**Background**

A rental firm hires out crop-spraying equipment to farms and contractors. It wants a battery-powered quadcopter that sprays fields too wet, steep or small for a tractor. Hirers change weekly: units get hard landings, rough loading and hurried washing. It is a professional machine at a middle price; cost matters, but days out of service matter more. About 150 will be built a year.

**Goals**

- Carry 50 litres (50 kg) of liquid and spray at least 14 L/min.
- Let the pilot set droplet size in flight, independently of flow.
- Hover and spray at full-tank power for 5 minutes on one battery, with a fifth of the charge left.
- Pull at least 1.6 times its full weight for short bursts.
- Hold its height over uneven crops and give the pilot a steerable view.
- Be packed for the road by one person without tools. Batteries are swapped by hand.
- Let the depot replace damaged outer parts with ordinary keys.

**Constraints**

- In flight, rotor tips included: at most 3.3 m × 3.3 m.
- Packed: at most 1.5 m × 1.5 m × 1.0 m high. Straps may be used on the vehicle.
- Ready to fly with an empty tank: at most 75 kg.
- It must survive a level 3 g landing with a full tank.
- It must use the firm's existing battery packs: 66.6 V, 30 Ah, 14 kg, 400 A fuse. The body is 250 mm wide, 160 mm deep and 297 mm high, with guide ribs on its sides and a blade connector under a rear overhang.
- It works among dust and farm chemicals, is hosed down daily (IPX5, IEC 60529) and is stored in frost down to −20 °C.

The designer's answer:

**What has to be lifted**

My mass budget is 57.4 kg with an empty tank. The pieces add up to about 62 kg, and wires and hoses to 3 kg, so I work with 65 kg. A full tank makes 115 kg, or 1,128 N: 282 N per rotor, taken as 285 N.

Two cases size the structure. For the arms I take 580 N upward at a motor, above the 505 N that its peak torque gives. For the legs I take the 3 g landing: 115 × 9.81 × 3 / 4 = 846 N each.

**Rotor size against the folded arm**

Big rotors save power. I choose bought folding blades of 56 inches, 1,424 mm across the tips, with motors on a 1,560 mm square. The tips sweep 2,984 mm. Rotors that filled the 3.3 m limit would be about 1,580 mm across and need arms some 110 mm longer. With the same hinge, the folded pods would then hang only about 15 mm off the ground.

In hover each rotor needs 16 N m at 1,850 rpm. The motor is rated at 19 N m and gives 29 N m for 10 s. Thrust follows speed squared, so 2,460 rpm gives 285 × (2,460 / 1,850)² = 504 N, taken as 505 N. The motor drives the rotor directly, which leaves no gearbox to seal. I buy the stator and magnets and build the bearings and bell round them. Each pod is canted 1° about its arm, so that thrust helps the aircraft to yaw.

**Arms that fold down, not sideways**

The hinges lie 484 mm ahead of and behind the centre, and the motors are 460 mm beyond them. Folded sideways along the frame, the front and rear motors of one side would end 48 mm apart, but their bells are 152 mm across. So the arms fold down by 88°, onto the landing legs. With the blades laid along the arms, the packed aircraft takes about 1.25 × 1.35 × 0.9 m.

The arms are bought carbon tube, 50 × 2 mm. At the root clamp, 580 N × 0.675 m = 392 N m on a section modulus of 3,480 mm³ gives 113 MPa.

**Letting thrust close the hinge**

The hinge pin lies 32.5 mm below the tube's axis. Thrust therefore presses the sleeve faces together at the top and pulls on the pin. The moment is 580 × 0.46 = 267 N m. Over the 60.5 mm from pin to barrel top that is 4.4 kN, or 78 MPa in double shear on the 6 mm pin. Bending governs: 4.4 kN × (20 + 2 × 8.9) mm / 8 = 21 N m gives about 980 MPa, so the pin's 420 steel must be hardened to about 50 HRC, where it yields at some 1,400 MPa.

A toggle lever on top keeps the joint shut when the arm is unloaded. Its disc springs are set to 1,000 N, it shuts 7° past centre, and a spring plunger bolts it. A threaded collar round the tube would also hold, but grit would get into its thread.

The weak case is landing. About 6 kg hangs outboard, so 3 g gives 6 × 29.4 × 0.46 = 81 N m, against 1,000 N × 68.5 mm = 68 N m from the springs. The faces part by about 0.1 mm and close again. The pull also holds the lever more firmly past centre. This stays open: the springs must be set to at least 1,200 N, and the lever checked for it.

**Where 50 litres and a battery can go**

The tank hangs through the middle of the frame, with the battery upright behind it. A pack on top of the tank, whose lid stands 870 mm above the ground, would cover the filler and, left in for the road, break the height limit at 1,167 mm. The liquid's centre lies 65 mm ahead of the rotors' centre. If the empty aircraft balances at that centre, a full tank moves the balance by 50 × 65 / 115 = 28 mm. The rotors trim that out.

The frame is two 3 mm decks of 7075 aluminium, 50 mm apart. Carbon plate would be lighter, but aluminium takes pressed-in clinch nuts, though 7075-T6 needs a hardened type. Milled root blocks between the decks pass the arm moments into them through 20 mm spigots in reamed holes.

**Droplets set by speed, not pressure**

A pressure nozzle changes droplet size with flow. A spinning disc separates the two, so one hangs under each rotor, in the downwash. At 4 L/min and 14,000 rpm, flinging the liquid off the 39 mm radius takes 0.067 kg/s × 1,466 rad/s × 0.039² m² = 0.15 N m; the motor is rated at 0.18. The stalks fold by hand against a friction joint.

Two 8 L/min diaphragm pumps each feed one side. They stand 100 mm apart, and their elbows would collide there, so one pump stands 27 mm further off the tank.

**Legs for hard landings**

The legs are 40 × 1.5 mm tube in 6061-T6, leaning 20°. Taken as straight from the deck to the tube's centre line at its foot, a leg gives the 846 N a lever of about 242 mm: 205 N m and 122 MPa, half of yield. The bend at the foot brings the contact point nearer, so this is on the safe side. The tube is bent soft, welded, and only then heat-treated to T6. The crossbar is glued between the skids, so the depot changes the gear as a whole, by the screws of its sockets.

**Processes for 150 aircraft**

- **Flat plates and brackets** are laser-cut, and bent where needed. They need no tools of their own.
- **Hinge sleeves, levers and root blocks** are milled from 6061. Motor mounts are cut from one constant section, slit from end to end so that it clamps the tube.
- **The tank** is rotationally moulded in HDPE. Its scatter is large, so the hangers have slots and the pump flanges wide holes. Threaded inserts go into blind bosses, so that the wall stays whole.
- **Pods, stalks and atomizer discs** are needed by the hundred and are injection moulded.
- **The nose tub** is moulded too, a dear tool for 150 a year. The simpler nose cover is thermoformed.

**Power, signals and hoses**

Hovering and spraying with a full tank takes 15.3 kW, or 230 A. Two pairs of 25 mm² cable run inside the frame to a distribution board in the nose. A 10 mm² pair goes on through each arm. These pairs have no fuses of their own, only the one in the pack, since a quadcopter falls if one blows.

A foam gasket, a rubber bulkhead and lead bushes close the nose, apart from a 3 mm drain hole. One downward radar holds the height, another looks ahead, and a bought gimbal carries the camera. Each arm has one 12 mm hose outside, tied on both sides of the hinge.

**Assembly and repair**

The bottom deck gets its rails and root blocks, then the landing gear, battery cradle and nose. Arms and hinges follow, then the pods, built aside, and the looms. The top deck closes the frame. The tank rises into it from below, followed by hoses, cover and blades. Blades, pod shells, complete spray heads and the landing gear come off with hexagon keys and spanners; the hose ties are cut and renewed.

**Check against the brief**

- **50 litres, 50 kg:** the inside works out at about 50 litres up to the neck, with hardly any air space; to be measured. A moulding 1.4% small each way would hold 2 litres less, so the tank has to grow.
- **14 L/min:** not shown. The pumps are rated at 16 L/min, but the spray heads' orifices take about 1.5 bar at 14 L/min. The pumps' flow at that pressure has to be found; flow through the hoses to be tested.
- **Droplet size in flight:** disc speed sets it; the range is to be tested.
- **5 minutes with a fifth left:** met by calculation, 2.0 kWh × 0.8 / 15.3 kW = 6.3 minutes.
- **1.6 times full weight:** not shown; the sum gives 1.62. The motors could give 4 × 505 / 1,128 = 1.79, but that draws 510 A, and the aircraft falls if the pack's 400 A fuse blows. So the autopilot, which reads the pack's current, must hold the total to 440 A for at most 10 s, then to 300 A for a minute, still enough for 1.2 times the weight. These limits aren't in the model yet. The burst gives 1.79 × (440 / 510)^(2/3) = 1.62, with almost nothing to spare. It leaves out the pack's sagging voltage, so weight has to come off. That the fuse rides through this, well clear of its melting curve, is to be tested before release.
- **Height holding and steerable view:** fitted; to be flown.
- **One-person packing, battery by hand:** all levers, latches and folds work without tools; to be tried. The clips that grip the legs let go at about 10 N, so the arms need straps on the road. Only friction holds the folded blades, so they need a strap too.
- **Depot repairs:** met for blades, pod shells and complete spray heads. One bent skid costs the whole landing gear, because the crossbar is glued. A stalk alone can be changed only after the plug is taken off the motor cable that runs through it. How an arm tube comes off its loom is still to be settled.
- **3.3 m in flight:** met, 2.98 m.
- **Packed size:** met, about 1.25 × 1.35 × 0.9 m against 1.5 × 1.5 × 1.0 m.
- **75 kg:** met by calculation at 65 kg, though over my own budget; to be weighed.
- **3 g level landing:** the legs hold with a factor of 2, but the arm joints open briefly until their springs are set higher; to be drop-tested. The gear isn't sized for all of it on one skid: the same cautious sum then gives 244 MPa, just past yield, and sliding adds to that. The legs need a thicker wall there; 2 mm would give 190 MPa.
- **Existing packs:** the body fits, with 252 mm between the guides. Socket and latches follow the pack as drawn; its ribs and connector must be checked on a real one.
- **Hosing and chemicals:** to be tested, the hosing to IPX5. Against dust and water, the motor bearings must be ordered sealed; brass and PU parts must be checked against the chemicals.
- **−20 °C:** frost takes up most of the press fit between the aluminium cap and the steel ring of each motor, so two pins lock them; to be tested. Water left in the pumps and hoses would freeze, so a way to drain them is needed.
- **Middle price:** not costed; due before release.

design.py (build123d, millimetres) builds the pieces and their assembly, and ends with product, the parts list, where each made piece names the folder of its shop programs. Its other words: bodies: what moves as one, the first standing still; joins: how the copies of a body hold; joints: a tree, each at 0 in the pose drawn; stops: copies that meet at the end of a range; loops: pins that close a linkage; followers: pushed along until they touch; order: each copy with the way it comes from, and how far; show: about six seconds of the product at work; limbs: a latch, tab or flap that bends as part of its piece; carries: the load of its use; yearly: how many are made in a year; spec: the ratings, loads, sizes and flows of such a product; drives: what moves each axis; tools: tool points with their payload; balances: it walks, flies, swims or balances; harnesses: wires and cables with their ends, holds and runs, cut to length. Part 1 of 4:

FILE: design.py
"""Crop-spraying quadcopter: 50 L tank, four arms that fold down, a rotary atomizer under each rotor."""
from functools import cache
from math import acos, atan2, cos, degrees, dist, hypot, radians, sin, sqrt, tan

from build123d import *


# ---- Layout. Arm pieces have x outward along the arm, z up, and the motor's axis at x = 0.
MOTOR_XY, ARM_Z, ARM_ANGLE = 780, 710, 40
CORNERS = {"front left": (-1, -1), "front right": (1, -1), "rear left": (-1, 1), "rear right": (1, 1)}
ROTOR_POSE = {"front left": 131, "front right": 48, "rear left": 220, "rear right": 316}
BLADE_POSE = {"front left": (3, 1), "front right": (-1, 0), "rear left": (3, -3), "rear right": (6, -1)}
MOTOR_CANT = 1  # each pod is turned about its arm, so that the thrust helps its motor to yaw the aircraft
TUBE_D, TUBE_WALL, TUBE_PLAY = 50, 2, 0.06
SLEEVE_D, SLIT_W, SLIT_SAW_R, SLIT_SAW_Z = 56, 2, 25, -46
EAR_W, EAR_Z, PINCH_Z = 16, -36, -31.5

FRAME_H, DECK_T, FACING_T = 50, 3, 3
FRAME_X, FRAME_Y, RAIL_Y, RAIL_W, RAIL_T, RAIL_WEB = 240, 338, 236, 25, 4, 2.5
DECK_LOW, DECK_TOP = ARM_Z - FRAME_H / 2 - DECK_T, ARM_Z + FRAME_H / 2 + DECK_T
FLOOR = DECK_LOW + DECK_T
RAIL_SCREW_X, RAIL_SCREW_Y, HANGER_Y = 226, (-200, -100, 100, 200), (-165, -65, 35)
ROOT_FACE, ROOT_MOUTH, ROOT_FLOOR, ROOT_BACK, ROOT_WAY = -731, -675, -729, -793, 40
ROOT_BOLTS = [(x, y) for x in (-748, -783) for y in (-29, 29)]
ROOT_PINCH, ROOT_SCREW = (-681, -692), -712
ROOT_BLEND = 3
ROOT_POCKETS = [(25, 223, 253), (22, 170, 314), (14, 149, 316)]  # diameter, x and y in the frame: they save weight
ROOT_SPIGOT_X, ROOT_SPIGOT_D, ROOT_SPIGOT_H = -765.5, 20, 2.8  # in H7 holes of the decks: they take the arm's moment, 6.9 kN each at most
FACING_X, FACING_SCREWS = 194, [(184, 13), (184, -13), (157, 19), (157, -19)]
TUB_SCREWS = [(133, 4)]
DECK_POST = (45, 322)  # the posts keep the rear strips of the decks from buckling
LOOM_X, FEED_X, TIE_Y, FRONT_TIE_X, FRONT_TIE_Y, BUSH_T, PLUG_T = 198, 179, (-145, 0, 145), (46, 74), -278, 6, 4
CROSS_TIES = [(100, 284), (108, -214), (126, -236)]

# ---- Arm hinge, about the joint face
HINGE_X, SLEEVE_L, SLEEVE_FLOOR, HINGE_WAY, FOLD = -460, 72, 12, 42, 88
SLEEVE_SCREW, SLEEVE_PINCH, LUGS_L = 52, (56, 66), 26
FORK_DEPTH = 10  # the slot ends short of the tube's seat, so that the fork's lugs stand on one block and a closed barrel
PIVOT, LEVER_PIVOT, LINK_TAIL, LINK_HEAD = (0, -32.5), (-7, 38), (-62, 36), (18, 36)
PIVOT_D, LUG_R, TONGUE_W, FORK_GAP, FORK_W, FORK_ROOF = 6, 7, 20, 22.2, 40, -22.2
LATCH_W, LINK_GAP, LEVER_W, LEVER_TOP, LEVER_SLOT, LEVER_PIN_D, LEVER_PIN_SEAT = 25, 7.5, 36.6, 46, 13.6, 8, 2
LEVER_FOOT = sqrt(SLEEVE_D ** 2 - LEVER_SLOT ** 2) / 2  # where the lever's cheeks land on the sleeve
# The lock nut sets the disc springs to 1000 N, which clamps the joint faces; the lever shuts 7 degrees past centre, and takes 45 N.
LINK_D, LINK_L, TRUNNION_D, TRUNNION_FLAT, THIN_NUT_T, STACK_FREE, STACK_FITTED = 6, 100, 12, 4, 3, 6.8, 6.1
CATCH, CATCH_D, CATCH_STROKE, CATCH_RAMP = (-21, 38), 4, 4, -14  # an index plunger bolts the shut lever to the lug

# ---- Motor pod
MOUNT_BACK, MOUNT_FRONT, MOUNT_TOP, MOUNT_LOW, WING_Z, WING_Y, PAD_Y = -146, 34, 36, -35, 27, 41, 14
MOTOR_SCREWS = [(x, y) for x in (-22, 22) for y in (-35, 35)]
ESC_SCREWS = [(x, y) for x in (-138, -98) for y in (-35, 35)]
ESC_FRONT, ESC_TOP, LEAD_SLOT = -90, 72, (-112, 50, 16)
MOUNT_PINCH, MOUNT_PINCH_Z, MOUNT_SCREW, MOUNT_BEVEL, MOUNT_SLIT = (-110, -75, -24), -30.5, -60, 19, 4
MOUNT_WINDOWS = (-88, -36, -10, 16)
POD_SCREW, POD_PEG, POD_WALL, POD_NOSE = (-52, 31.5), (-116, 31.5), 2.5, 22
POD_VENTS, POD_VENT_Z = (-34, -48, -62), -17
POD_SHUT, POD_BLEND = 3, 3.8  # the lean of the open edges, where the mould shuts on itself, and the round of the top edge
BELL_D, YOKE_BORE, BELL_LOW, BELL_SEAM, BELL_TOP = 152, 145, 58, 91, 102
VENTS, VENT_L, VENT_H, VENT_Z = 16, 21, 6, 96
STATOR_D, STATOR_BORE, STATOR_Z, STATOR_H, HUB_WAIST = 138, 60, 61, 26, 53
SHAFT_D, BEARING_D, BEARING_W, BEARING_Z = 20, 42, 12, (44, 74)  # 6004 bearings
YOKE_PIN_D, YOKE_PIN_L, YOKE_PIN_SUNK = 1.5, 12, 5  # the pins enter the cap before its spigot does, and so clock it
YOKE_PINS = [Vector(s * (BELL_D + YOKE_BORE) / 4, 0, BELL_SEAM).rotate(Axis.Z, 180 / VENTS) for s in (-1, 1)]
PHASE_AT = (-58, 0, 45)

# ---- Rotor. With a full tank each lifts 285 N at 1850 rpm and 16 N m; the motor's peak of 29 N m gives 505 N at 2460 rpm
ROTOR_R, BLADE_PIVOT, BLADE_Z, BLADE_ROOT_T, BLADE_ROOT_D = 712, 42, 124, 16, 50
BLADE_BUSH_D, BLADE_SLEEVE_D, BLADE_WASHER_D, BLADE_WASHER_T = 12, 20, 40, 1
BLADE_KEY_D, BLADE_KEY_W = 18, 3
HUB_TOP, PLATE_Z = (BLADE_Z + s * (BLADE_ROOT_T / 2 + BLADE_WASHER_T) for s in (-1, 1))
HUB_SCREWS, HUB_FOOT, HUB_R, PLATE_RIM, PLATE_T = [(x, y) for x in (-12, 12) for y in (-21, 21)], 5, 20, 6, 10
BLADE_CAMBER = 0.036
BLADE_RING_D, BLADE_RING_CORD, BLADE_GROOVE_W, BLADE_GROOVE = 20, 3, 4, 2.25  # the friction ring, squeezed by a quarter
# radius, leading edge, chord, pitch, depth, height of the mid chord, depth of the trailing edge
BLADE_NECK = [(47, 23, 46, 0, 10, 0, 12.5), (72, 25, 60, 7, 12.5, -2, 13), (106, 29, 86, 16, 14, -7, 3)]
BLADE_SPAN = [BLADE_NECK[-1], (230, 37, 102, 14, 10.5, -6.5, 0.9), (360, 33, 92, 11, 9, -2.5, 0.9), (490, 26, 76, 10, 7, -1, 0.9), (620, 17, 58, 8.5, 5, -6.5, 0.9)]
BLADE_TIP = [BLADE_SPAN[-1], (660, 14, 52, 8, 4.2, -11, 0.9), (690, 8, 42, 7.5, 3.4, -17, 0.9), (ROTOR_R, -8, 26, 7, 2.4, -27, 0.9)]

# ---- Atomizer, about the knuckle
STALK_X, STALK_Y, STALK_Z, STALK_LEAN = -15, 42.5, -77, 3
STALK_FOLD = 90 + STALK_LEAN
BELLY_T, BELLY_SCREWS = 4, [(x, y) for x in (-34, 0) for y in (-8, 8)]
KNUCKLE_TOP, KNUCKLE_L, KNUCKLE_W, KNUCKLE_FLANGE, KNUCKLE_R, KNUCKLE_TONGUE = MOUNT_LOW - BELLY_T - STALK_Z, 52, 36, 8, 16, 22
KNUCKLE_SCREWS = [(x, y) for x in (-21, 21) for y in (-14, 14)]
HEAD_R, HEAD_W, FORK_DRAFT, LEAD_HOLE_D, LEAD_HOLE_Z = 17.5, 31, 0.7, 7, -25
FORK_PLAY, PRESSER_D, PRESSER_L, SPRING_FITTED, HEAD_WASHER_T = 0.3, 16, 6, 0.8, 1.6
STALK_FOOT, STALK_SCREW, STALK_WALL, FLUTE_R = -168, 16, 2.8, 3.2
# radius, height, blend
STALK_ROWS = [(14, -KNUCKLE_R - 0.5), (16, -110, 60), (27, -149, 50), (27.5, STALK_FOOT)]
# The hose runs down a duct on the stalk's side: its centre and height at the mouth and at the foot.
DUCT_ROWS, DUCT_R, DUCT_WALL, DUCT_FLANK, DUCT_END = [(22.5, -44), (35, STALK_FOOT)], 9.5, 2.5, 8, -134
COLLAR_D, COLLAR_LOW, HOUSING_D, HOUSING_LOW, PORT_Z = 56, -191, 50, -238, -229
HOUSING_SEAM, WEEP_D = -219, 2
WEEPS = [(Vector(s, 1, 0).normalized(), d / 2, z) for s in (-1, 1) for d, z in ((COLLAR_D, -182), (HOUSING_D, -223))]  # way out, radius, height
SPINNER_D, SPINNER_Z, SPINNER_L, SPINNER_SCREW = 40, -218, 50, 12.5
DISC_D, DISC_Z, DISC_TEETH, DISC_FLOOR, DISC_LIP = 78, -243, 60, 19, 21
CLIP_X, CLIP_Z, CLIP_W, CLIP_STEM, CLIP_SCREW, CLIP_FOOT = 15, -170, 15, 6, 21, 4
CLIP_Y = CLIP_Z * tan(radians(MOTOR_CANT))  # the jaws stand plumb under the arm
JAW_T, JAW_OVAL, JAW_MOUTH, JAW_ROOT, JAW_FLEX = 2.7, 6.4, 52, (7, 23), 7  # a jaw bends from where it leaves the strap

# ---- Landing gear. A 3 g landing with a full tank bends each leg with 205 N m, 122 MPa
LEG_D, LEG_WALL, LEG_X, LEG_LEAN, SKID_R, SKID_RISE = 40, 1.5, -757, 20, 130, 32
SOCKET_D, SOCKET_L, SOCKET_FLOOR, SOCKET_T, SOCKET_SAW, SOCKET_PINCH = 46, 48, 11, 6, (-41, 28), (31, 42)
CROSSBAR_D, CROSSBAR_Z, CROSSBAR_L = 20, 113, 668
CROSSBAR_BORE, STUB_D, STUB_WALL, STUB_L = 16, 15.875, 2, 64  # the stubs are 5/8 inch tube

TANK_X, TANK_FRONT, TANK_BACK, TANK_WALL = 207, -215, 85, 4
TANK_Y = (TANK_FRONT + TANK_BACK) / 2
SUMP_HALF, SUMP_Z, TANK_LOW, TANK_SHOULDER, TANK_TOP, TANK_NECK_X = 58, 288, 379, 673, 830, 162
FILLER_D, FILLER_TOP, LID_D, DRAIN_D, DRAIN_LOW = 186, 853, 204, 96, 267
GASKET_T, GASKET_FITTED = 4, 2.9  # closed-cell foam
FILLER_HOLE, FILLER_BORE, DRAIN_HOLE = 180, 168, 88
DRAIN_BORE, DRAIN_SEAT, DRAIN_PITCH, DRAIN_RING, DRAIN_CORD, DRAIN_GROOVE = 80, 90, 2, 85, 2.5, (85.8, 2, 5.4)  # the O-ring is squeezed by a sixth
HANGER_Z, HANGER_T, HANGER_L, HANGER_FOOT, HANGER_SLOT = 645, 3, 240, 16, 6  # the slots take up a tank that is 1.4% off its width
LEDGE_DEPTH, LEDGE_H, LEDGE_KEY, LEDGE_R, TANK_PAD_X, TANK_PAD_T = 20, 20, 60, 3, 182, 13
INSERT_D, INSERT_L, PUMP_FLANGE, PUMP_WASHER_T = 9, 13, 4, 2
PUMP_X, PUMP_Z, PUMP_STAGGER, PUMP_AXIS, PUMP_PORT, ELBOW_REACH = 50, 360, 27, -45, 37, 19
PUMP_SCREWS = [(x, z) for x in (-40, 40) for z in (32, 102)]
SPARE_INSERT_X = 147
PUMP_HOLE, METER_HOLE = 7.5, 7  # they take up the scatter of the moulded tank
PROBE_Y, PROBE_HEAD = -28, 16
METER_X, METER_Z, METER_SCREW_Z = -97, 290, 410
HOSE_D = 12
TEE_Y, TEE_Z, TEE_L, TEE_LUG = 122, 660, 22, 18

# ---- Nose
NOSE_FRONT, NOSE_FLAT, NOSE_X, NOSE_SIDE, NOSE_BACK, NOSE_SEAM = -466, 86, 238, -287, -228, DECK_TOP + GASKET_FITTED
NOSE_SLOPE = (NOSE_SIDE - NOSE_FRONT) / (NOSE_X - NOSE_FLAT)
COVER_WALL, LEDGE_Z, PUCK_Y, PUCK_Z = 2, 747, -400, 804
PUCK_GASKET_T, SEALING_T = 1, 0.5
COVER_SCREWS = [(82, -456), (231, -256)]
TUB_X, TUB_LOW, TUB_KNEE, TUB_FLARE, TUB_WALL = 126, 601, 625, 716, 3
TUB_RIM, TUB_OPENING = TUB_X + DECK_TOP - TUB_FLARE, [(TUB_X - 5.5, DECK_LOW - 5), (TUB_X - 4.8, DECK_TOP)]
TUB_BACK, TUB_FLOOR, TUB_DRAFT = -FRAME_Y - FACING_T, TUB_LOW + TUB_WALL, 1.1
GROMMET_X = TUB_X - 2.3
BOARD_Z, BOARD_T, TONGUE_X = 700, 2.4, (44, 117)
BOARD_OUTLINE = [(119, -362), (119, -419), (93, -450)]
BOARD_SCREWS = [(x * s, y) for s in (-1, 1) for x, y in ((112, -408), (54, -445), (50, -386))]
STUD_Y, STUD_H, STUD_L, STUD_PIN_D, LUG_T = -372, 7, 10, 1.5, {5: 1.1, 6: 1.5}  # ring lugs DIN 46234
STUD_TOP = BOARD_Z + BOARD_T + STUD_H
# x and thread of each stud, and its cable's diameter; then x of each arm's signal socket and of its lead in the bulkhead
STUDS = {"feed": ({"VBAT": 36, "GND": 55}, 6, 8.9), "rear": ({"VBAT": 86, "GND": 71}, 5, 6.5), "front": ({"VBAT": 98, "GND": 113}, 5, 6.5)}
SIGNAL_X, SIGNAL_Z, SIGNAL_D = {"rear": (76, 78), "front": (98, 105)}, 722, 5.6
DATA_LEAD, DATA_D, LEAD_HOLE, LEAD_D = (18.5, 716), 2.9, 15, 2.5
PILLARS = {"Short pillar": LEDGE_Z - COVER_WALL - DECK_TOP, "Board pillar": BOARD_Z - FLOOR, "Long pillar": LEDGE_Z - COVER_WALL - FLOOR}
TRAY_Y, TRAY_DAMPERS, DAMPER_H = -286, [(x, y) for x in (-56, 56) for y in (-32, 32)], 15
AUTOPILOT_SCREWS = [(x, y) for x in (-35, 35) for y in (-20, 20)]
GIMBAL_X, GIMBAL_Y, GIMBAL_Z, GIMBAL_TOP = 71, -408, 494, 85
GIMBAL_DAMPERS = [(x, y) for x in (-26, 26) for y in (-24, 24)]
RADAR_X, RADAR_Y, RADAR_FLANGE, RADAR_SCREWS = -37, -404, 3.6, [(x, y) for x in (-40, 40) for y in (-26, 26)]
CHIN_T, CHIN_SCREWS = 5, [(-78, -356), (94, -356)]
MAST_X, MAST_Y = 201, -205
AERIAL_X, AERIAL_Y, AERIAL_SCREW, AERIAL_D, AERIAL_L, AERIAL_LEAN = 234, -226, -34, 32, 82, 12

# ---- Battery bay
BATTERY_X, BATTERY_Y, BATTERY_L, BATTERY_LOW, BATTERY_TOP = 125, 175, 160, 493, 790
CRADLE_X, CRADLE_L, CRADLE_T, CRADLE_SCREW_X, GUIDE_SCREW_Z = 140, 130, 3, 162, (530, 650)
SOCKET_Y, SOCKET_SCREW, CONTACT_X, RIB_H, RIB_W, GUIDE_LEAD, GUIDE_RAMP = 288, 52, 18, 7, 12, 5, 15
LATCH_X, LATCH_T, LATCH_BAR, LATCH_TURN, WASHER_T = 150, 5.8, 20, 90, 0.8
LATCH_STOP, DETENT_R, DETENT_D, BALL_D, BALL_STROKE, BALL_GAP = LATCH_BAR / 2 + 3.5, 13, 2.8, 3.5, 0.9, 0.15

X, Y, Z = Vector(1, 0, 0), Vector(0, 1, 0), Vector(0, 0, 1)
CUT, KEEP = Mode.SUBTRACT, Mode.INTERSECT
PITCH = {3: 0.5, 4: 0.7, 5: 0.8, 6: 1, 8: 1.25}
CLEAR = {3: 3.4, 4: 4.5, 5: 5.5, 6: 6.6, 8: 8.4}
CLINCH = {4: 5.4, 5: 6.4}  # holes for clinch nuts
G38, G38_PITCH = 16.66, 1.337  # G3/8 pipe thread


# ---- Features

def outline(points, plane=Plane.XY):
    """A closed sketch; a third number on a point rounds that corner."""
    with BuildSketch(plane) as sketch:
        Polygon(*[p[:2] for p in points], align=None)
        for p in points:
            if len(p) > 2:
                fillet(sketch.vertices().sort_by_distance((p[0], p[1], 0))[0], p[2])
    return sketch.sketch


def both(half):
    """An outline that is symmetric in its first coordinate, from its right half."""
    return [*half, *[(-p[0], *p[1:]) for p in reversed(half)]]


def rect(x0, x1, y0, y1, r=0):
    return [(x, y, r) if r else (x, y) for x, y in ((x0, y0), (x1, y0), (x1, y1), (x0, y1))]


def hexagon(across):
    return [(across / sqrt(3) * cos(radians(a)), across / sqrt(3) * sin(radians(a))) for a in range(0, 360, 60)]


def pad(points, start, end, mode=Mode.ADD, plane=Plane.XY):
    """Extrudes an outline (x, y) along z."""
    extrude(outline(points, plane.offset(start)), end - start, dir=plane.z_dir, mode=mode)


def pad_y(points, start, end, mode=Mode.ADD):
    """Extrudes an outline (x, z) along y."""
    pad(points, -max(start, end), -min(start, end), mode, Plane.XZ)


def pad_x(points, start, end, mode=Mode.ADD):
    """Extrudes an outline (y, z) along x."""
    pad(points, min(start, end), max(start, end), mode, Plane.YZ)


def turned(profile, at=(0, 0, 0), way=Z, mode=Mode.ADD):
    """Revolves an outline (radius, height) about an axis."""
    base = Plane(at, z_dir=way)
    revolve(outline(profile, Plane(at, base.x_dir, -base.y_dir)), Axis(at, way), mode=mode)


def rod(d, at, way, length, mode=Mode.ADD):
    """A cylinder from a point, or from each of a list of points."""
    with Locations(*[Plane(p, z_dir=way) for p in (at if isinstance(at, list) else [at])]):
        Cylinder(d / 2, length, align=(Align.CENTER, Align.CENTER, Align.MIN), mode=mode)


def hole(d, at, way, depth):
    rod(d, at, way, depth, CUT)


def cross_hole(d, x, z, reach=100):
    hole(d, (x, -reach, z), Y, 2 * reach)


def tapped(m, at, way, depth):
    """A blind thread; its core hole is three pitches deeper."""
    hole(m, at, way, depth)
    hole(round(m - PITCH[m], 1), at, way, depth + 3 * PITCH[m])


def trim(at, normal):
    """Cuts off what lies beyond a plane."""
    split(bisect_by=Plane(at, z_dir=normal), keep=Keep.BOTTOM)


@cache
def ring(bore, d, start, end):
    with BuildPart() as piece:
        turned(rect(bore / 2, d / 2, start, end))
    return piece.part


def mirrored(piece):
    with BuildPart() as other:
        mirror(piece, Plane.XZ)
    return other.part


def arm_place(sx, sy):
    heading = degrees(atan2(sy * sin(radians(ARM_ANGLE)), sx * cos(radians(ARM_ANGLE))))
    return Location((sx * MOTOR_XY, sy * MOTOR_XY, ARM_Z), (0, 0, heading))


def point(place, *p):
    return (place * Pos(*p)).position


def heading(place, way):
    return point(place, *way) - place.position


ARMS = {name: arm_place(*signs) for name, signs in CORNERS.items()}
PODS = {name: ARMS[name] * Rot(sx * sy * MOTOR_CANT, 0, 0) for name, (sx, sy) in CORNERS.items()}
FIRST_ARM = arm_place(1, 1)


def on_arm(x, y, z=0):
    """A point of the frame's rear right corner, in the coordinates of its arm."""
    return point(FIRST_ARM.inverse(), x, y, ARM_Z + z)


def across(station, x=None, y=None):
    """Where the plane square to the rear right arm at that station has this x or y."""
    c, s = cos(radians(ARM_ANGLE)), sin(radians(ARM_ANGLE))
    reach = station + MOTOR_XY * (c + s)
    return (x, (reach - x * c) / s) if y is None else ((reach - y * s) / c, y)


LEG_WAY = Vector(sin(radians(LEG_LEAN)), 0, -cos(radians(LEG_LEAN)))
LEG_TOP, LEG_DOWN = point(FIRST_ARM, LEG_X, 0, DECK_LOW - ARM_Z), heading(FIRST_ARM, LEG_WAY)


def on_leg(z):
    """The centre of the rear right leg at a height."""
    return LEG_TOP + LEG_DOWN * ((z - LEG_TOP.Z) / LEG_DOWN.Z)


def nose_y(x):
    """The slanted side of the nose."""
    return NOSE_FRONT + (x - NOSE_FLAT) * NOSE_SLOPE



def deck_plate():
    corner = [across(ROOT_FACE - 0.5, x=FRAME_X), across(ROOT_FACE - 0.5, y=FRAME_Y)]
    pad(both([*[(x, -y) for x, y in reversed(corner)], *corner]), 0, DECK_T)
    bay = BATTERY_Y + BATTERY_L / 2 + 4
    pad(both([(TANK_NECK_X + 5, TANK_FRONT + 17, 40), (TANK_NECK_X + 5, TANK_BACK, 20), (CRADLE_X + 0.5, TANK_BACK, 4), (CRADLE_X + 0.5, bay, 16)]), 0, DECK_T, CUT)
    hole(CLEAR[5], [point(arm, x, y, -ARM_Z) for arm in ARMS.values() for x, y in ROOT_BOLTS], Z, DECK_T)
    hole(ROOT_SPIGOT_D, [point(arm, ROOT_SPIGOT_X, 0, -ARM_Z) for arm in ARMS.values()], Z, DECK_T)
    deck_holes(CLEAR[4], [DECK_POST, *[(RAIL_SCREW_X, y) for y in RAIL_SCREW_Y]])


def deck_holes(d, half):
    hole(d, [(x, y, 0) for x, y in both(half)], Z, DECK_T)


@cache
def make_bottom_deck():
    near, far = TONGUE_X
    with BuildPart() as deck:
        deck_plate()
        for s in (-1, 1):  # tongues that carry the board
            pad([(s * x, *p) for x, *p in ((near, -FRAME_Y), (near, -460.5, 5), (83, -460.5, 3), (far, -420.5, 5), (far, -FRAME_Y))], 0, DECK_T)
            pad(rect(s * (near + 18), s * (far - 20), -428, -368, 10), 0, DECK_T, CUT)
        hole(3, [(x, y, 0) for x, y in BOARD_SCREWS + both(COVER_SCREWS[:1])], Z, DECK_T)
        deck_holes(CLEAR[5], [(RAIL_SCREW_X, y) for y in HANGER_Y] + [(CRADLE_SCREW_X, BATTERY_Y + y) for y in (-45, 45)])
        deck_holes(CLEAR[4], [(AERIAL_X + AERIAL_SCREW, AERIAL_Y)])
        deck_holes(CLINCH[4], [(RAIL_SCREW_X - TEE_LUG, TEE_Y)])
        with BuildSketch():  # slots for cable ties
            with Locations(both([(x + side, y) for xs, ys in (((FEED_X, LOOM_X), TIE_Y), (FRONT_TIE_X, [FRONT_TIE_Y])) for x in xs for side in (-5, 5) for y in ys])):
                SlotOverall(8, 4, rotation=90)
            with Locations(both([(x, y + side) for x, y in CROSS_TIES for side in (-5, 5)])):
                SlotOverall(8, 4)
        extrude(amount=DECK_T, mode=CUT)
    return deck.part


@cache
def make_top_deck():
    with BuildPart() as deck:
        deck_plate()
        wing = TUB_RIM + 0.2  # wings floor the cover beside the tub
        pad(both([(wing, TUB_BACK + 0.2), (wing, nose_y(wing), 1), (across(ROOT_FACE - 0.5, y=FRAME_Y)[0], -FRAME_Y)]), 0, DECK_T)
        for s in (-1, 1):  # detents and stop of each latch
            hole(DETENT_D, [(s * (LATCH_X + x), BATTERY_Y + s * y, 0) for x, y in ((DETENT_R, 0), (0, DETENT_R))], Z, DECK_T)
            hole(CLINCH[4], (s * (LATCH_X + LATCH_STOP), BATTERY_Y - s * LATCH_STOP, 0), Z, DECK_T)
        deck_holes(3, COVER_SCREWS[1:])
        deck_holes(CLINCH[4], [(LATCH_X, BATTERY_Y), (SOCKET_SCREW, SOCKET_Y)])
        deck_holes(CLEAR[4], [(x, TRAY_Y + y) for x, y in TRAY_DAMPERS if x > 0])
        deck_holes(CLEAR[5], [(MAST_X, MAST_Y)])
        pad(rect(-42, 42, SOCKET_Y - 15, SOCKET_Y + 15, 4), 0, DECK_T, CUT)
    return deck.part


def facing_plate():
    pad(rect(-FACING_X, FACING_X, DECK_LOW - ARM_Z, FRAME_H / 2 - 0.2, 2), 0, FACING_T)
    for x, z in both(FACING_SCREWS):
        hole(CLEAR[4], (x, z, 0), Z, FACING_T)


@cache
def make_front_facing():
    with BuildPart() as facing:
        facing_plate()
        for x, z in both(TUB_SCREWS):
            hole(CLEAR[4], (x, z, 0), Z, FACING_T)
        for x in (-68, 68):  # cable windows
            pad(rect(x - 53, x + 53, -18, 18, 8), 0, FACING_T, CUT)
        pad(rect(-119, 119, -40, 0.2 - FRAME_H / 2, 1.5), 0, FACING_T, CUT)
    return facing.part


@cache
def make_rear_facing():
    with BuildPart() as facing:
        facing_plate()
    return facing.part


@cache
def make_side_rail():
    high = FRAME_H / 2
    with BuildPart() as rail:
        pad_y(rect(-RAIL_W, 0, -high, high), -RAIL_Y + 0.5, RAIL_Y - 0.5)
        pad_y(rect(-RAIL_W, -RAIL_WEB, RAIL_T - high, high - RAIL_T), -RAIL_Y, RAIL_Y, CUT)
        for y in RAIL_SCREW_Y:
            hole(4, (RAIL_SCREW_X - FRAME_X, y, -high), Z, FRAME_H)
        for y in HANGER_Y:  # in both flanges, so that one rail serves either side
            hole(CLINCH[5], (RAIL_SCREW_X - FRAME_X, y, -high), Z, FRAME_H)
    return rail.part


HANGER_SLOTS = [(y - TANK_Y, CLEAR[5]) for y in HANGER_Y] + [(s * (RAIL_SCREW_Y[1] - TANK_Y), 9) for s in (-1, 1)]  # the wide ones clear a rail screw's head
HANGER_NOTCH = LEDGE_KEY + 2 * LEDGE_R - 0.8


@cache
def make_tank_hanger():
    """Its two feet carry the tank's ledge, one on each side of the key."""
    t, drop, reach = HANGER_T, HANGER_Z - DECK_LOW, FRAME_X - TANK_X
    with BuildPart() as hanger:
        pad_y([(reach, 0), (0, 0, 2 * t), (0, drop, t), (-HANGER_FOOT, drop), (-HANGER_FOOT, drop - t), (t, drop - t, 2 * t), (t, -t, t), (reach, -t)], -HANGER_L / 2, HANGER_L / 2)
        pad_x(rect(-HANGER_NOTCH / 2, HANGER_NOTCH / 2, drop - 3 * t, drop + 3 * t, t), -HANGER_FOOT, t, CUT)
        with BuildSketch():
            for y, d in HANGER_SLOTS:
                with Locations((RAIL_SCREW_X - TANK_X, y)):
                    SlotOverall(d + HANGER_SLOT, d)
        extrude(amount=-t, mode=CUT)
    return hanger.part


@cache
def make_tank_pad():
    with BuildPart() as cushion:  # squeezed by a third under the deck, it keeps an empty tank down on its hangers
        pad(rect(-11, 11, -55, 55), 0, TANK_PAD_T)
    return cushion.part


def pinch(stations, slit_from, way):
    """Two M4 screws across a sawn slit under a tube seat."""
    for x in stations:
        cross_hole(4, x, PINCH_Z)
        hole(CLEAR[4], (x, 0, PINCH_Z), Y, EAR_W)
    hole(2 * SLIT_SAW_R, (slit_from, -SLIT_W / 2, SLIT_SAW_Z), Y, SLIT_W)
    pad_y(rect(slit_from, slit_from + way * 80, SLIT_SAW_Z, SLIT_SAW_Z + SLIT_SAW_R), -SLIT_W / 2, SLIT_W / 2, CUT)


def tube_seat(at, way, depth, d=TUBE_D + TUBE_PLAY):
    """A bore with a lead-in, from its mouth inward."""
    turned([(0, 0), (d / 2 + 0.6, 0), (d / 2, 0.6), (d / 2, depth), (0, depth)], at, way, CUT)


@cache
def make_root_block_a():
    plan = [(126, FRAME_Y), across(ROOT_FACE, y=FRAME_Y), across(ROOT_FACE, x=FRAME_X), (FRAME_X, RAIL_Y), across(ROOT_BACK, y=RAIL_Y), across(ROOT_BACK, x=126)]
    r = SLEEVE_D / 2
    with BuildPart() as block:
        pad([tuple(on_arm(*p))[:2] for p in plan], -FRAME_H / 2, FRAME_H / 2)
        turned([(0, -1), (r + ROOT_BLEND + 0.1, -1), (r + ROOT_BLEND + 0.1, 0), (r, 0, ROOT_BLEND), (r, ROOT_BLEND + 1), (0, ROOT_BLEND + 1)], (ROOT_FACE, 0, 0), X)
        for s in (-1, 1):
            trim((0, 0, s * FRAME_H / 2), s * Z)
            rod(ROOT_SPIGOT_D - 0.04, (ROOT_SPIGOT_X, 0, s * FRAME_H / 2), s * Z, ROOT_SPIGOT_H)
        rod(SLEEVE_D, (ROOT_FACE, 0, 0), X, ROOT_MOUTH - ROOT_FACE)
        pad_x(both([(EAR_W / 2, EAR_Z), (EAR_W / 2, -20)]), ROOT_PINCH[1] - 14, ROOT_MOUTH)
        tube_seat((ROOT_MOUTH, 0, 0), -X, ROOT_MOUTH - ROOT_FLOOR)
        hole(ROOT_WAY, (ROOT_BACK, 0, 0), X, ROOT_FLOOR - ROOT_BACK)
        for d, x, y in ROOT_POCKETS:
            hole(d, on_arm(x, y, -FRAME_H / 2), Z, FRAME_H)
        pinch(ROOT_PINCH, ROOT_PINCH[1] - 12, 1)
        hole(4, (ROOT_SCREW, 0, 0), -Y, SLEEVE_D / 2)
        for x, y in ROOT_BOLTS:
            for s in (-1, 1):
                tapped(5, (x, y, s * FRAME_H / 2), -s * Z, 12)
        for x, z in FACING_SCREWS + TUB_SCREWS:
            tapped(4, on_arm(x, FRAME_Y, z), heading(FIRST_ARM.inverse(), -Y), 8.5)
    return block.part


@cache
def make_root_block_b():
    return mirrored(make_root_block_a())


# ---- Arms

def arm_tube(start, end):
    turned(rect(TUBE_D / 2 - TUBE_WALL, TUBE_D / 2, start, end), way=X)


@cache
def make_inner_tube():
    with BuildPart() as tube:
        arm_tube(ROOT_FLOOR, HINGE_X - SLEEVE_FLOOR)
        for x in (ROOT_SCREW, HINGE_X - SLEEVE_SCREW):
            cross_hole(4.2, x, 0)
    return tube.part


def lead_slot():
    x, length, width = LEAD_SLOT
    pad(rect(x - length / 2, x + length / 2, -width / 2, width / 2, 7), 0, MOUNT_TOP, CUT)


@cache
def make_outer_tube():
    with BuildPart() as tube:
        arm_tube(HINGE_X + SLEEVE_FLOOR, MOUNT_FRONT)
        cross_hole(4.2, HINGE_X + SLEEVE_SCREW, 0)
        cross_hole(4.8, MOUNT_SCREW, 0)  # the mount is canted either way until its screws meet the flanks
        lead_slot()
    return tube.part


def sleeve_section(blend, *ribs):
    """The barrel seen along the arm, with ribs (width, height) blended into it."""
    with BuildSketch(Plane.YZ) as section:
        Circle(SLEEVE_D / 2)
        for width, high in ribs:
            with Locations((0, high / 2)):
                Rectangle(width, abs(high))
        fillet([v for v in section.vertices() if 1 < abs(v.Y) < SLEEVE_D / 2], blend)
    return section.sketch


def sleeve_barrel(s):
    """The barrel with its clamp ear; the ear runs on as a low spine."""
    extrude(sleeve_section(8.2, (EAR_W, EAR_Z)), SLEEVE_L, dir=s * X)
    pad_y([(0, -32), (s * LUGS_L, -32), (s * LUGS_L, -SLEEVE_D / 2, 3.2), (s * 42, -SLEEVE_D / 2, 6.2), (s * 52, EAR_Z - 1), (0, EAR_Z - 1)], -FORK_W, FORK_W, CUT)
    hole(7.5, [(s * x, EAR_W / 2, PINCH_Z) for x in SLEEVE_PINCH], Y, 10)


def sleeve_bores(s):
    tube_seat((s * SLEEVE_L, 0, 0), -s * X, SLEEVE_L - SLEEVE_FLOOR)
    tube_seat((0, 0, 0), s * X, SLEEVE_FLOOR, HINGE_WAY)
    pinch([s * x for x in SLEEVE_PINCH], s * 50, s)
    cross_hole(4, s * SLEEVE_SCREW, 0)
    pad_x(rect(-LINK_GAP / 2, LINK_GAP / 2, SLEEVE_D / 2, 50, 3.05), -40, 40, CUT)


@cache
def make_inner_sleeve():
    (_, low), (x, z) = PIVOT, LEVER_PIVOT
    with BuildPart() as sleeve:
        sleeve_barrel(-1)
        with BuildPart() as lugs:
            extrude(sleeve_section(3.2, (LATCH_W, 50), (FORK_W, -50)), -LUGS_L)
            pad_y([(0, low - LUG_R), (0, LEVER_TOP, 6), (-LUGS_L, LEVER_TOP, 3), (-LUGS_L, low - LUG_R, 5.5)], -FORK_W, FORK_W, KEEP)
            for s in (-1, 1):  # ramps that push the catch back as the lever shuts
                pad_x([(s * LATCH_W / 2, z + 3.5), (s * LATCH_W / 2, LEVER_TOP), (s * (LATCH_W / 2 - 3.2), LEVER_TOP)], -LUGS_L, CATCH_RAMP, CUT)
        pad_y([(-1, low - LUG_R), (LUG_R, low - LUG_R, 6.9), (LUG_R, low + 4, 6), (0, low + LUG_R + 0.2, 3.05), (0, low + 12.5), (-1, low + 12.5)], -FORK_W / 2, FORK_W / 2)
        pad_x(rect(-FORK_GAP / 2, FORK_GAP / 2, -50, FORK_ROOF, 3.05), -FORK_DEPTH, 10, CUT)
        sleeve_bores(-1)
        cross_hole(PIVOT_D, *PIVOT)
        cross_hole(6, *LEVER_PIVOT)
        for s in (-1, 1):  # the shoulders of the lever's screws bear in the lugs
            hole(LEVER_PIN_D, (x, s * LATCH_W / 2, z), -s * Y, LEVER_PIN_SEAT)
        cross_hole(CATCH_D + 0.3, *CATCH)
    return sleeve.part


@cache
def make_outer_sleeve():
    (_, low), (x, z) = PIVOT, LINK_HEAD
    with BuildPart() as sleeve:
        sleeve_barrel(1)
        with BuildPart() as lugs:
            extrude(sleeve_section(3.2, (LATCH_W, 50), (TONGUE_W, -50)), LUGS_L)
            pad_y([(0, low - LUG_R), (0, SLEEVE_D / 2), (x - 9, SLEEVE_D / 2, 3.2), (x - 7, z + 7, 6), (LUGS_L, z + 7, 7), (LUGS_L, low - LUG_R, 5.5)], -FORK_W, FORK_W, KEEP)
        pad_y(rect(-10, LUG_R + 3, -50, FORK_ROOF, 5), -FORK_W, FORK_W, CUT)
        pad_y([(12, low - LUG_R), (-LUG_R, low - LUG_R, 6.9), (-LUG_R, low + 4, 6), (0, low + LUG_R + 0.2, 3.05), (0, low + 12.5), (12, low + 12.5)], -TONGUE_W / 2, TONGUE_W / 2)
        sleeve_bores(1)
        cross_hole(8, *PIVOT)  # H7 for the flanged bushes
        cross_hole(PIVOT_D, *LINK_HEAD)
    return sleeve.part


@cache
def make_lock_lever_a():
    (x0, z0), (x1, z1) = LEVER_PIVOT, LINK_TAIL
    gap, slot, low, tab = LATCH_W / 2 + 0.2, LEVER_SLOT / 2, z0 - 6.8, z1 + 7
    plan = [(slot, x1 - 15, 5.2), (slot, x1 + 12), (gap, x1 + 28, 6), (gap, 5), (LEVER_W / 2, 5), (LEVER_W / 2, x1 + 26), (LATCH_W / 2, x1 + 11, 6), (LATCH_W / 2, x1 - 30)]
    with BuildPart() as lever:
        pad_y([(x0 + 7, low, 6), (x0 + 7, LEVER_TOP, 6), (x1 - 25, LEVER_TOP), (x1 - 25, tab), (x1 - 9, tab, 4.5), (x1 - 9, LEVER_FOOT, 6), (x1 + 8, LEVER_FOOT, 6), (x1 + 13, z0, 6),
               (CATCH[0] - 12, z0, 6), (CATCH[0] - 6, low, 4)], -LEVER_W, LEVER_W)
        pad([(p[1], p[0], *p[2:]) for p in both(plan)], 0, 60, KEEP)
        cross_hole(LEVER_PIN_D, *LEVER_PIVOT)
        cross_hole(TRUNNION_D, *LINK_TAIL)
        hole(8, (CATCH[0], 0, CATCH[1]), -Y, LEVER_W)
    return lever.part


@cache
def make_lock_lever_b():
    return mirrored(make_lock_lever_a())


def trunnion_blank():
    r, half = TRUNNION_D / 2 - 0.025, LATCH_W / 2
    with BuildPart() as trunnion:
        turned([(0, -half), (r - 0.5, -half), (r, 0.5 - half), (r, half - 0.5), (r - 0.5, half), (0, half)])
    return trunnion.part


@cache
def make_trunnion():
    with BuildPart() as trunnion:  # the eye bolt runs through it, between two flats
        add(trunnion_blank())
        for s in (-1, 1):
            pad(rect(s * TRUNNION_FLAT, s * TRUNNION_D, -TRUNNION_D, TRUNNION_D), -LEVER_SLOT / 2, LEVER_SLOT / 2, CUT)
        hole(LINK_D + 0.1, (-TRUNNION_D, 0, 0), X, 2 * TRUNNION_D)
    return trunnion.part


def clevis_pin(d, grip, groove, stock=0):
    """A hardened pin, ground 0.04 under its holes, with the groove of a DIN 6799 clip."""
    r, end = d / 2 - 0.02 + stock, -grip - 3
    with BuildPart() as pin:
        turned([(0, 2), (d / 2 + 1.5, 2), (d / 2 + 2, 1.5), (d / 2 + 2, 0), (r, 0), (r, -grip - 0.2), (groove / 2, -grip - 0.2), (groove / 2, -grip - 0.95), (r, -grip - 0.95), (r, end + 0.5 + stock), (r - 0.5 - stock, end), (0, end)])
    return pin.part


@cache
def make_hinge_pin():
    return clevis_pin(PIVOT_D, FORK_W, 5)


@cache
def make_link_pin():
    return clevis_pin(PIVOT_D, LATCH_W, 5)


@cache
def make_loom_bush():
    return ring(13, ROOT_WAY + 0.6, 0, BUSH_T)


@cache
def make_tube_plug():
    return ring(3.4, TUBE_D - 2 * TUBE_WALL + 0.6, -PLUG_T, 0)


# ---- Motor pods

MOUNT_SECTION = both([(PAD_Y, MOUNT_LOW, 0.5), (PAD_Y, -26, 1), (28.5, -11, 4), (28.5, 11, 4), (20, 22, 2), (24, WING_Z, 2), (WING_Y, WING_Z, 0.5), (WING_Y, MOUNT_TOP, 0.5), (24.2, MOUNT_TOP, 0.5), (24.2, 31, 1), (10, 31, 2), (7, 29, 2)])
MOUNT_BORE = TUBE_D + TUBE_PLAY


@cache
def make_motor_mount():
    with BuildPart() as mount:
        pad_x(MOUNT_SECTION, MOUNT_BACK, MOUNT_FRONT)
        hole(MOUNT_BORE, (MOUNT_BACK, 0, 0), X, MOUNT_FRONT - MOUNT_BACK)
        lead_slot()
        trim((MOUNT_BACK, 0, MOUNT_TOP), (-cos(radians(MOUNT_BEVEL)), 0, -sin(radians(MOUNT_BEVEL))))
        pad(rect(MOUNT_BACK, MOUNT_FRONT, -MOUNT_SLIT / 2, MOUNT_SLIT / 2), MOUNT_LOW, 0, CUT)
        for x in MOUNT_PINCH:
            cross_hole(5, x, MOUNT_PINCH_Z)
            hole(CLEAR[5], (x, 0, MOUNT_PINCH_Z), Y, PAD_Y)
        for m, screws in ((5, MOTOR_SCREWS), (4, ESC_SCREWS)):
            for x, y in screws:
                hole(CLEAR[m], (x, y, WING_Z), Z, MOUNT_TOP)
        for x, y in BELLY_SCREWS:
            hole(4, (x, y, MOUNT_LOW), Z, 20)
        cross_hole(4, MOUNT_SCREW, 0)
        hole(20, [(x, -WING_Y, 0) for x in MOUNT_WINDOWS], Y, 2 * WING_Y)
        for s in (-1, 1):
            tapped(4, (POD_SCREW[0], s * WING_Y, POD_SCREW[1]), -s * Y, 9)
            hole(4.2, (POD_PEG[0], s * WING_Y, POD_PEG[1]), -s * Y, 6)
    return mount.part


def pod_level(z, radius, half, t):
    """Half of the pod's plan at a height, t inside its skin: the round nose blends into the waist."""
    back = ESC_FRONT + 0.6 + t + 0.1 * max(z - MOUNT_TOP, 0)
    with BuildSketch(Plane.XY.offset(z)) as level:
        with Locations((POD_NOSE, 0)):
            Circle(radius - t)
        Polygon((back, 0), (POD_NOSE, 0), (POD_NOSE, half - t), (back + (half - t) * tan(radians(POD_SHUT)), half - t), align=None)
        split(bisect_by=Plane.XZ, keep=Keep.BOTTOM)
        corner, hollow = level.vertices().filter_by(lambda v: v.Y > 1).sort_by(Axis.X)
        fillet(hollow, 36 + t)
        fillet(level.vertices().sort_by_distance(corner)[0], 12 - t)
    return level.sketch


def pod_tail(t):
    open_end, lean = 4 * max(t, 0), tan(radians(POD_SHUT))
    top = 35 + 1.25 * open_end
    pad_x([(0, -44 - open_end), (33 - t - 0.4 * open_end, -40 - open_end), (44.5 - t, -12, 10 - t), (44.5 - t, top), (0, top + 44.5 * lean)], MOUNT_BACK - 10, -70)
    trim((MOUNT_BACK - 2 - max(t, 0), 44.5, 0), (-1, lean, 0))


def pod_body(t):
    """Half of the pod, t inside its skin. The room is open below and toward the frame."""
    # height, radius of the nose, half width of the waist
    rows = [(-40 - 4 * t, 56 - 4 * t / 3, 39 - 2.5 * t), (-10, 66, 57), (11, 70.6, 57.5), (34 - 0.4 * t, 72, 58), (57, 53 - 0.3 * t, 47 - 0.1 * t)]
    levels = [pod_level(*row, t) for row in rows]
    with BuildPart() as body:
        for band in (levels[:2], levels[1:4], levels[3:]):
            loft(band)
        if t:
            fillet(body.edges().filter_by(lambda e: abs(e.center().Z - rows[3][0]) < 0.01 and e.center().Y > 1), t)
        trim((0, 0, 56 - t), (0, tan(radians(POD_SHUT)), 1))
        fillet(body.faces().sort_by(Axis.Z)[-1].edges().filter_by(lambda e: e.center().Y > 1), POD_BLEND - t)
        pod_tail(t)
    return body.part


def pod_outside():
    x, z = POD_SCREW
    with BuildPart() as skin:
        add(pod_body(0))
        with BuildPart() as bead:
            pod_tail(-0.8)
            pad_y([(-160, 22.5), (-137.5, 22.5, 5), (-116.7, -40), (-160, -40)], 20, 60, KEEP)
        lower_edge = [(-160, -39.5), (-94, -39.5, 5), (-78, -25.5, 5), (2, -25.5, 8), (22, -35.5, 8), (110, -35.5), (110, -70), (-160, -70)]
        tail_edge = [(-170, 17.5), (-142, 17.5, 4), (-123.5, -38, 5), (-112, -44), (-112, -70), (-170, -70)]
        for edge, lean in ((lower_edge, 0), (tail_edge, POD_SHUT)):
            pad(edge, -100, 30, CUT, Plane.XZ.rotated((POD_SHUT, 0, -lean)))
        turned([(0, 0), (2.25, 0), (2.35, POD_WALL), (5.5, POD_WALL), (6.2, 30), (0, 30)], (x, WING_Y, z), Y, CUT)
        with BuildSketch(Plane.XZ.offset(-58)):
            with Locations([(vent, POD_VENT_Z) for vent in POD_VENTS]):
                SlotOverall(9.4, 3.4)
        extrude(amount=10, taper=POD_SHUT, mode=CUT)
    return skin.part

def pod_room():
    with BuildPart() as room:
        add(pod_body(POD_WALL))
        turned([(0, 0), (7.7, 0), (8.4, 30), (0, 30)], (POD_SCREW[0], WING_Y, POD_SCREW[1]), Y, CUT)
        foot = room.edges().filter_by(lambda e: all(hypot(v.X - POD_SCREW[0], v.Z - POD_SCREW[1]) < 8.5 and v.Y > WING_Y + 5 for v in e.vertices()))
        fillet(foot, 1.5)
        turned([(0, -4), (1.7, -4), (2, 0), (3, 0), (3.1, 3), (0, 3)], (POD_PEG[0], WING_Y, POD_PEG[1]), Y, CUT)
        pad([(-95, -1), (-95, 15), (-48, 15), (-40, 36, 8), (30, 36, 8), (38, -1)], 45, 60)  # round the hub and the phase leads
    return room.part


@cache
def make_pod_half_a():
    with BuildPart() as half:
        add(pod_outside())
        add(pod_room(), mode=CUT)
    return half.part


@cache
def make_pod_half_b():
    return mirrored(make_pod_half_a())


@cache
def make_stator_hub():
    seat, top, low = BEARING_D / 2, BEARING_Z[1] + BEARING_W, BEARING_Z[0]
    with BuildPart() as hub:  # 42 H7 seat and DIN 472 groove
        turned([(seat + 0.6, 33), (23.5, 33), (24, 33.5), (24, MOUNT_TOP), (48, MOUNT_TOP), (48, 45), (HUB_WAIST / 2, 45), (HUB_WAIST / 2, STATOR_Z - 4), (33, STATOR_Z - 4), (33, STATOR_Z), (STATOR_BORE / 2 - 0.02, STATOR_Z), (STATOR_BORE / 2 - 0.02, top + 1), (STATOR_BORE / 2 - 1, top + 2),
                (18.5, top + 2), (18.5, top), (seat, top), (seat, low), (22.25, low), (22.25, low - 1.85), (seat, low - 1.85), (seat, 33.6)])
        for x, y in MOTOR_SCREWS:
            hole(5, (x, y, MOUNT_TOP), Z, 9)
    return hub.part


@cache
def make_outer_spacer():
    return ring(37, BEARING_D - 0.2, BEARING_Z[0] + BEARING_W, BEARING_Z[1])


@cache
def make_inner_spacer():
    return ring(SHAFT_D + 0.1, 25, BEARING_Z[0] + BEARING_W, BEARING_Z[1])


@cache
def make_rotor_shaft(stock=0):
    r, low, step = SHAFT_D / 2 + stock, BEARING_Z[0] + 0.5, BEARING_Z[1] + BEARING_W + 1
    with BuildPart() as shaft:  # ground to 20 k5, and 0.07 tight in the cap
        turned([(0, low), (r - 0.6 - stock, low), (r, low + 0.6 + stock), (r, step), (10.5, step), (11.035, step + 1), (11.035, BELL_TOP), (13, BELL_TOP), (13, BELL_TOP + 2.5), (12.5, BELL_TOP + 3), (0, BELL_TOP + 3)])
        tapped(8, (0, 0, low), Z, 17)
        hole(12, (0, 0, BELL_TOP + 3), -Z, 32)
    return shaft.part


def rotor_yoke_blank():
    r, bore = BELL_D / 2, YOKE_BORE / 2
    with BuildPart() as yoke:
        turned([(bore, BELL_LOW), (r, BELL_LOW), (r, BELL_SEAM - 0.4), (r - 0.4, BELL_SEAM), (bore + 0.4, BELL_SEAM), (bore, BELL_SEAM - 0.4)])
    return yoke.part


@cache
def make_rotor_yoke():
    with BuildPart() as yoke:
        add(rotor_yoke_blank())
        hole(YOKE_PIN_D, YOKE_PINS, -Z, YOKE_PIN_SUNK + 0.5)
    return yoke.part


def rotor_cap_blank():
    r, spigot, low = BELL_D / 2, YOKE_BORE / 2 + 0.04, BEARING_Z[1] + BEARING_W
    with BuildPart() as cap:
        turned([(11, low), (13.5, low), (13.5, 92), (31, 92), (31, 99.5), (70, 99.5), (70, 87), (spigot - 0.5, 87), (spigot, 87.5), (spigot, BELL_SEAM), (r, BELL_SEAM), (r, BELL_TOP - 1), (r - 1, BELL_TOP), (11.5, BELL_TOP), (11, BELL_TOP - 0.5)])
    return cap.part


@cache
def make_rotor_cap():
    with BuildPart() as cap:
        add(rotor_cap_blank())
        hole(YOKE_PIN_D, YOKE_PINS, Z, YOKE_PIN_L - YOKE_PIN_SUNK + 1)
        with BuildSketch(*[Plane.YZ.rotated((0, 0, 360 / VENTS * k)).offset(66) for k in range(VENTS)]):
            with Locations((0, VENT_Z)):
                SlotOverall(VENT_L, VENT_H)
        extrude(amount=12, mode=CUT)
        for x, y in HUB_SCREWS:
            hole(5, (x, y, BELL_TOP), -Z, 12)
    return cap.part


# ---- Rotors

@cache
def make_blade_hub():
    reach = BLADE_PIVOT + HUB_R
    with BuildPart() as hub:
        pad(both([(19, -28, 2.5), (19, -HUB_R, 5.2), (BLADE_PIVOT, -HUB_R), (BLADE_PIVOT, HUB_R), (19, HUB_R, 5.2), (19, 28, 2.5)]), BELL_TOP, BELL_TOP + HUB_FOOT)
        pad(both([(19, -15, 6), (28, -HUB_R, 6), (reach, -HUB_R, HUB_R - 0.5), (reach, HUB_R, HUB_R - 0.5), (28, HUB_R, 6), (19, 15, 6)]), BELL_TOP, HUB_TOP)
        pad(rect(-21, 21, -10, 10, 6), BELL_TOP + HUB_FOOT + 1, HUB_TOP, CUT)
        hole(26.1, (0, 0, BELL_TOP), Z, 3.5)  # pilot on the shaft's head
        for x, y in HUB_SCREWS:
            hole(CLEAR[5], (x, y, BELL_TOP), Z, HUB_FOOT)
        for s in (-1, 1):
            hole(8, (s * BLADE_PIVOT, 0, BELL_TOP), Z, 20)
    return hub.part


@cache
def make_blade_plate():
    reach, groove = BLADE_PIVOT + HUB_R, BLADE_RING_D / 2
    with BuildPart() as plate:
        pad(rect(-reach, reach, -HUB_R, HUB_R, HUB_R - 0.5), PLATE_Z, PLATE_Z + PLATE_RIM)
        pad(rect(-BLADE_PIVOT - 11, BLADE_PIVOT + 11, -10, 10, 9), PLATE_Z, PLATE_Z + PLATE_T)
        for s in (-1, 1):
            hole(CLEAR[8], (s * BLADE_PIVOT, 0, PLATE_Z), Z, PLATE_T)
            turned(rect(groove, groove + BLADE_GROOVE_W, 0, BLADE_GROOVE), (s * BLADE_PIVOT, 0, PLATE_Z), mode=CUT)  # for the friction ring
    return plate.part


@cache
def make_blade_bush():
    return ring(8.2, BLADE_BUSH_D - 0.1, HUB_TOP, PLATE_Z)


@cache
def make_blade_sleeve():
    bore, r, high = BLADE_BUSH_D / 2, BLADE_SLEEVE_D / 2, BLADE_ROOT_T / 2
    with BuildPart() as sleeve:  # moulded into the blade's eye, where its groove keys it
        turned(rect(bore, r, -high, high))
        turned(rect(BLADE_KEY_D / 2, r, -BLADE_KEY_W / 2, BLADE_KEY_W / 2), mode=CUT)
    return sleeve.part


def aerofoil(radius, lead, chord, pitch, thick, rise, trailing):
    c, s = cos(radians(pitch)), sin(radians(pitch))
    camber = BLADE_CAMBER * chord * min((radius - BLADE_NECK[0][0]) / (BLADE_NECK[-1][0] - BLADE_NECK[0][0]), 1)
    # control points, as shares of the chord, of the depth and of the camber
    controls = [(0, 0, 0), (0.003, 0.9, 0), (0.2, 1.8, 1.3), (0.45, 0.55, 1.4), (0.7, 0.15, 0.85), (1, 0, 0)]

    def at(along, high):
        return (radius - BLADE_PIVOT, lead - along * c, rise + (chord / 2 - along) * s + high / c)

    back = [at(k * (chord - 0.3), m * camber + h * thick / 2 + trailing * k / 2) for k, h, m in controls]
    belly = [at(k * chord, m * camber - h * thick / 2 - trailing * k / 2) for k, h, m in controls]
    with BuildLine() as line:
        Bezier(back)
        Line(back[-1], belly[-1])
        Bezier(belly[::-1])
    return Face(line.wire())


@cache
def blade_lengths():
    """Neck, span and tip. The section is solid, a tenth of the chord deep with its mass well forward: it holds its pitch to 3300 rpm."""
    lengths = []
    for rows in (BLADE_NECK, BLADE_SPAN, BLADE_TIP):
        sections = [aerofoil(*row) for row in rows]
        with BuildPart() as length:
            loft(sections)
        lengths.append(length.part)
    return lengths


def blade_root():
    r, high = BLADE_ROOT_D / 2, BLADE_ROOT_T / 2
    with BuildPart() as root:
        turned([(0, -high), (r - 0.2, -high), (r, 0), (r - 0.2, high), (0, high)], way=-Z)
    return root.part


@cache
def make_blade_ccw():
    with BuildPart() as blade:
        add(blade_lengths())
        add(blade_root())
        add(make_blade_sleeve(), mode=CUT)
        Hole(BLADE_BUSH_D / 2)
    return blade.part


@cache
def make_blade_cw():
    return mirrored(make_blade_ccw())


# ---- Atomizers

@cache
def make_belly_plate():
    back, front, far = STALK_X - KNUCKLE_L / 2, STALK_X + KNUCKLE_L / 2, STALK_Y + KNUCKLE_W / 2 + 2
    left, right = (CLIP_Y + s * (CLIP_SCREW + 7) for s in (-1, 1))
    screws = BELLY_SCREWS + [(CLIP_X, CLIP_Y + s * CLIP_SCREW) for s in (-1, 1)] + [(STALK_X + x, STALK_Y + y) for x, y in KNUCKLE_SCREWS]
    with BuildPart() as plate:
        pad([(back - 1, -PAD_Y - 1, 4), (CLIP_X - 20, -PAD_Y - 1, 4), (CLIP_X - 8, left, 4), (CLIP_X + 8, left, 4), (CLIP_X + 8, right, 4), (front + 1, right + 10, 4), (front + 1, far, 4), (back - 1, far, 4)], -BELLY_T / 2, BELLY_T / 2)
        hole(CLEAR[4], [(x, y, -BELLY_T) for x, y in screws], Z, 2 * BELLY_T)
    return plate.part


@cache
def make_knuckle():
    """The floor of the stalk's fork stops under the outboard lobe when it hangs, and on the inboard flat when it is folded."""
    half, base, r, lean = KNUCKLE_L / 2, KNUCKLE_TOP - KNUCKLE_FLANGE, KNUCKLE_R, radians(STALK_LEAN - FORK_DRAFT)
    draft = 13 * tan(radians(FORK_DRAFT))
    heel, toe = ((x, x * tan(lean) - r / cos(lean)) for x in (r * tan(radians(FORK_DRAFT)) - r, half))
    with BuildPart() as knuckle:
        pad(rect(-half, half, -KNUCKLE_W / 2, KNUCKLE_W / 2), base, KNUCKLE_TOP)
        pad_y([(*heel, r + 1), (*toe, 13), (half, base), (4 - r, base), (4 - r, 19, 8), (-r - draft, 13, 4)], -KNUCKLE_TONGUE / 2, KNUCKLE_TONGUE / 2)
        fillet(knuckle.edges().filter_by(Axis.Y).sort_by_distance((4 - r, 0, base))[0], 5.2)
        cross_hole(PIVOT_D + 0.1, 0, 0)
        hole(4, [(x, y, base) for x, y in KNUCKLE_SCREWS], Z, KNUCKLE_FLANGE)
    return knuckle.part


@cache
def make_presser():
    """It slides in the stalk's cheek, and passes the disc spring's force to the knuckle's tongue."""
    return ring(PIVOT_D + 0.1, PRESSER_D - 0.1, 0, PRESSER_L)


def hose_duct(t):
    """The duct from the stalk's axis outward, t inside its skin."""
    r, flank = DUCT_R - t, radians(DUCT_FLANK - 2 * t)
    tips = [(y + r / sin(flank), z) for y, z in DUCT_ROWS]
    loft([outline([(tip * tan(flank), 0), (0, tip, r), (-tip * tan(flank), 0)], Plane.XY.offset(z)) for tip, z in tips], ruled=True)


def bottle(t):
    """The slim neck and its flare, t inside the skin."""
    (neck, top), *rows = [(r - t, *more) for r, *more in STALK_ROWS]
    revolve(outline([(0, top - t), (neck, top - t, 1.5), *rows, (0, STALK_FOOT)], Plane.YZ), Axis.Z)


def stalk_head():
    """Two round cheeks on a shoulder that runs out into the neck; their faces and the fork's floor have draft both ways."""
    half, gap, reach = HEAD_W / 2, KNUCKLE_TONGUE / 2, 30
    draft = reach * tan(radians(FORK_DRAFT))
    with BuildPart(mode=Mode.PRIVATE) as head:
        turned([(0, -44), (13.5, -44), (15.3, -20, 20), (HEAD_R + 2, -5), (0, -5)])
        rod(2 * HEAD_R, (0, -half - 1, 0), Y, HEAD_W + 2)
        pad([(-reach, draft - half), (0, -half), (reach, draft - half), (reach, half - draft), (0, half), (-reach, half - draft)], -70, reach, KEEP)
        with BuildPart(mode=CUT):
            pad([(-reach, -gap - FORK_PLAY - draft), (0, -gap - FORK_PLAY), (reach, -gap - FORK_PLAY - draft), (reach, gap + draft), (0, gap), (-reach, gap + draft)], -reach, reach)
            pad_y([(-reach, -KNUCKLE_R - draft), (0, -KNUCKLE_R), (reach, -KNUCKLE_R - draft), (reach, reach), (-reach, reach)], -reach, reach, KEEP)
    return head.part


@cache
def stalk_outside():
    with BuildPart() as stalk:
        hose_duct(0)
        trim((0, DUCT_ROWS[1][0] + DUCT_R, DUCT_END), (0, 1, -1))
        bottle(0)
        add(stalk_head())
        for sx, sy in CORNERS.values():  # each screw stands in a flute
            floor = Plane(Pos(sx * STALK_SCREW, sy * STALK_SCREW, STALK_FOOT + 4) * Rot(0, sx * FORK_DRAFT, 0))
            pad([(sx * x, sy * y, *r) for x, y, *r in ((-FLUTE_R, -FLUTE_R, FLUTE_R), (16, -FLUTE_R - 0.6), (16, 16), (-FLUTE_R, 16))], 0, 60, CUT, floor)
    return stalk.part
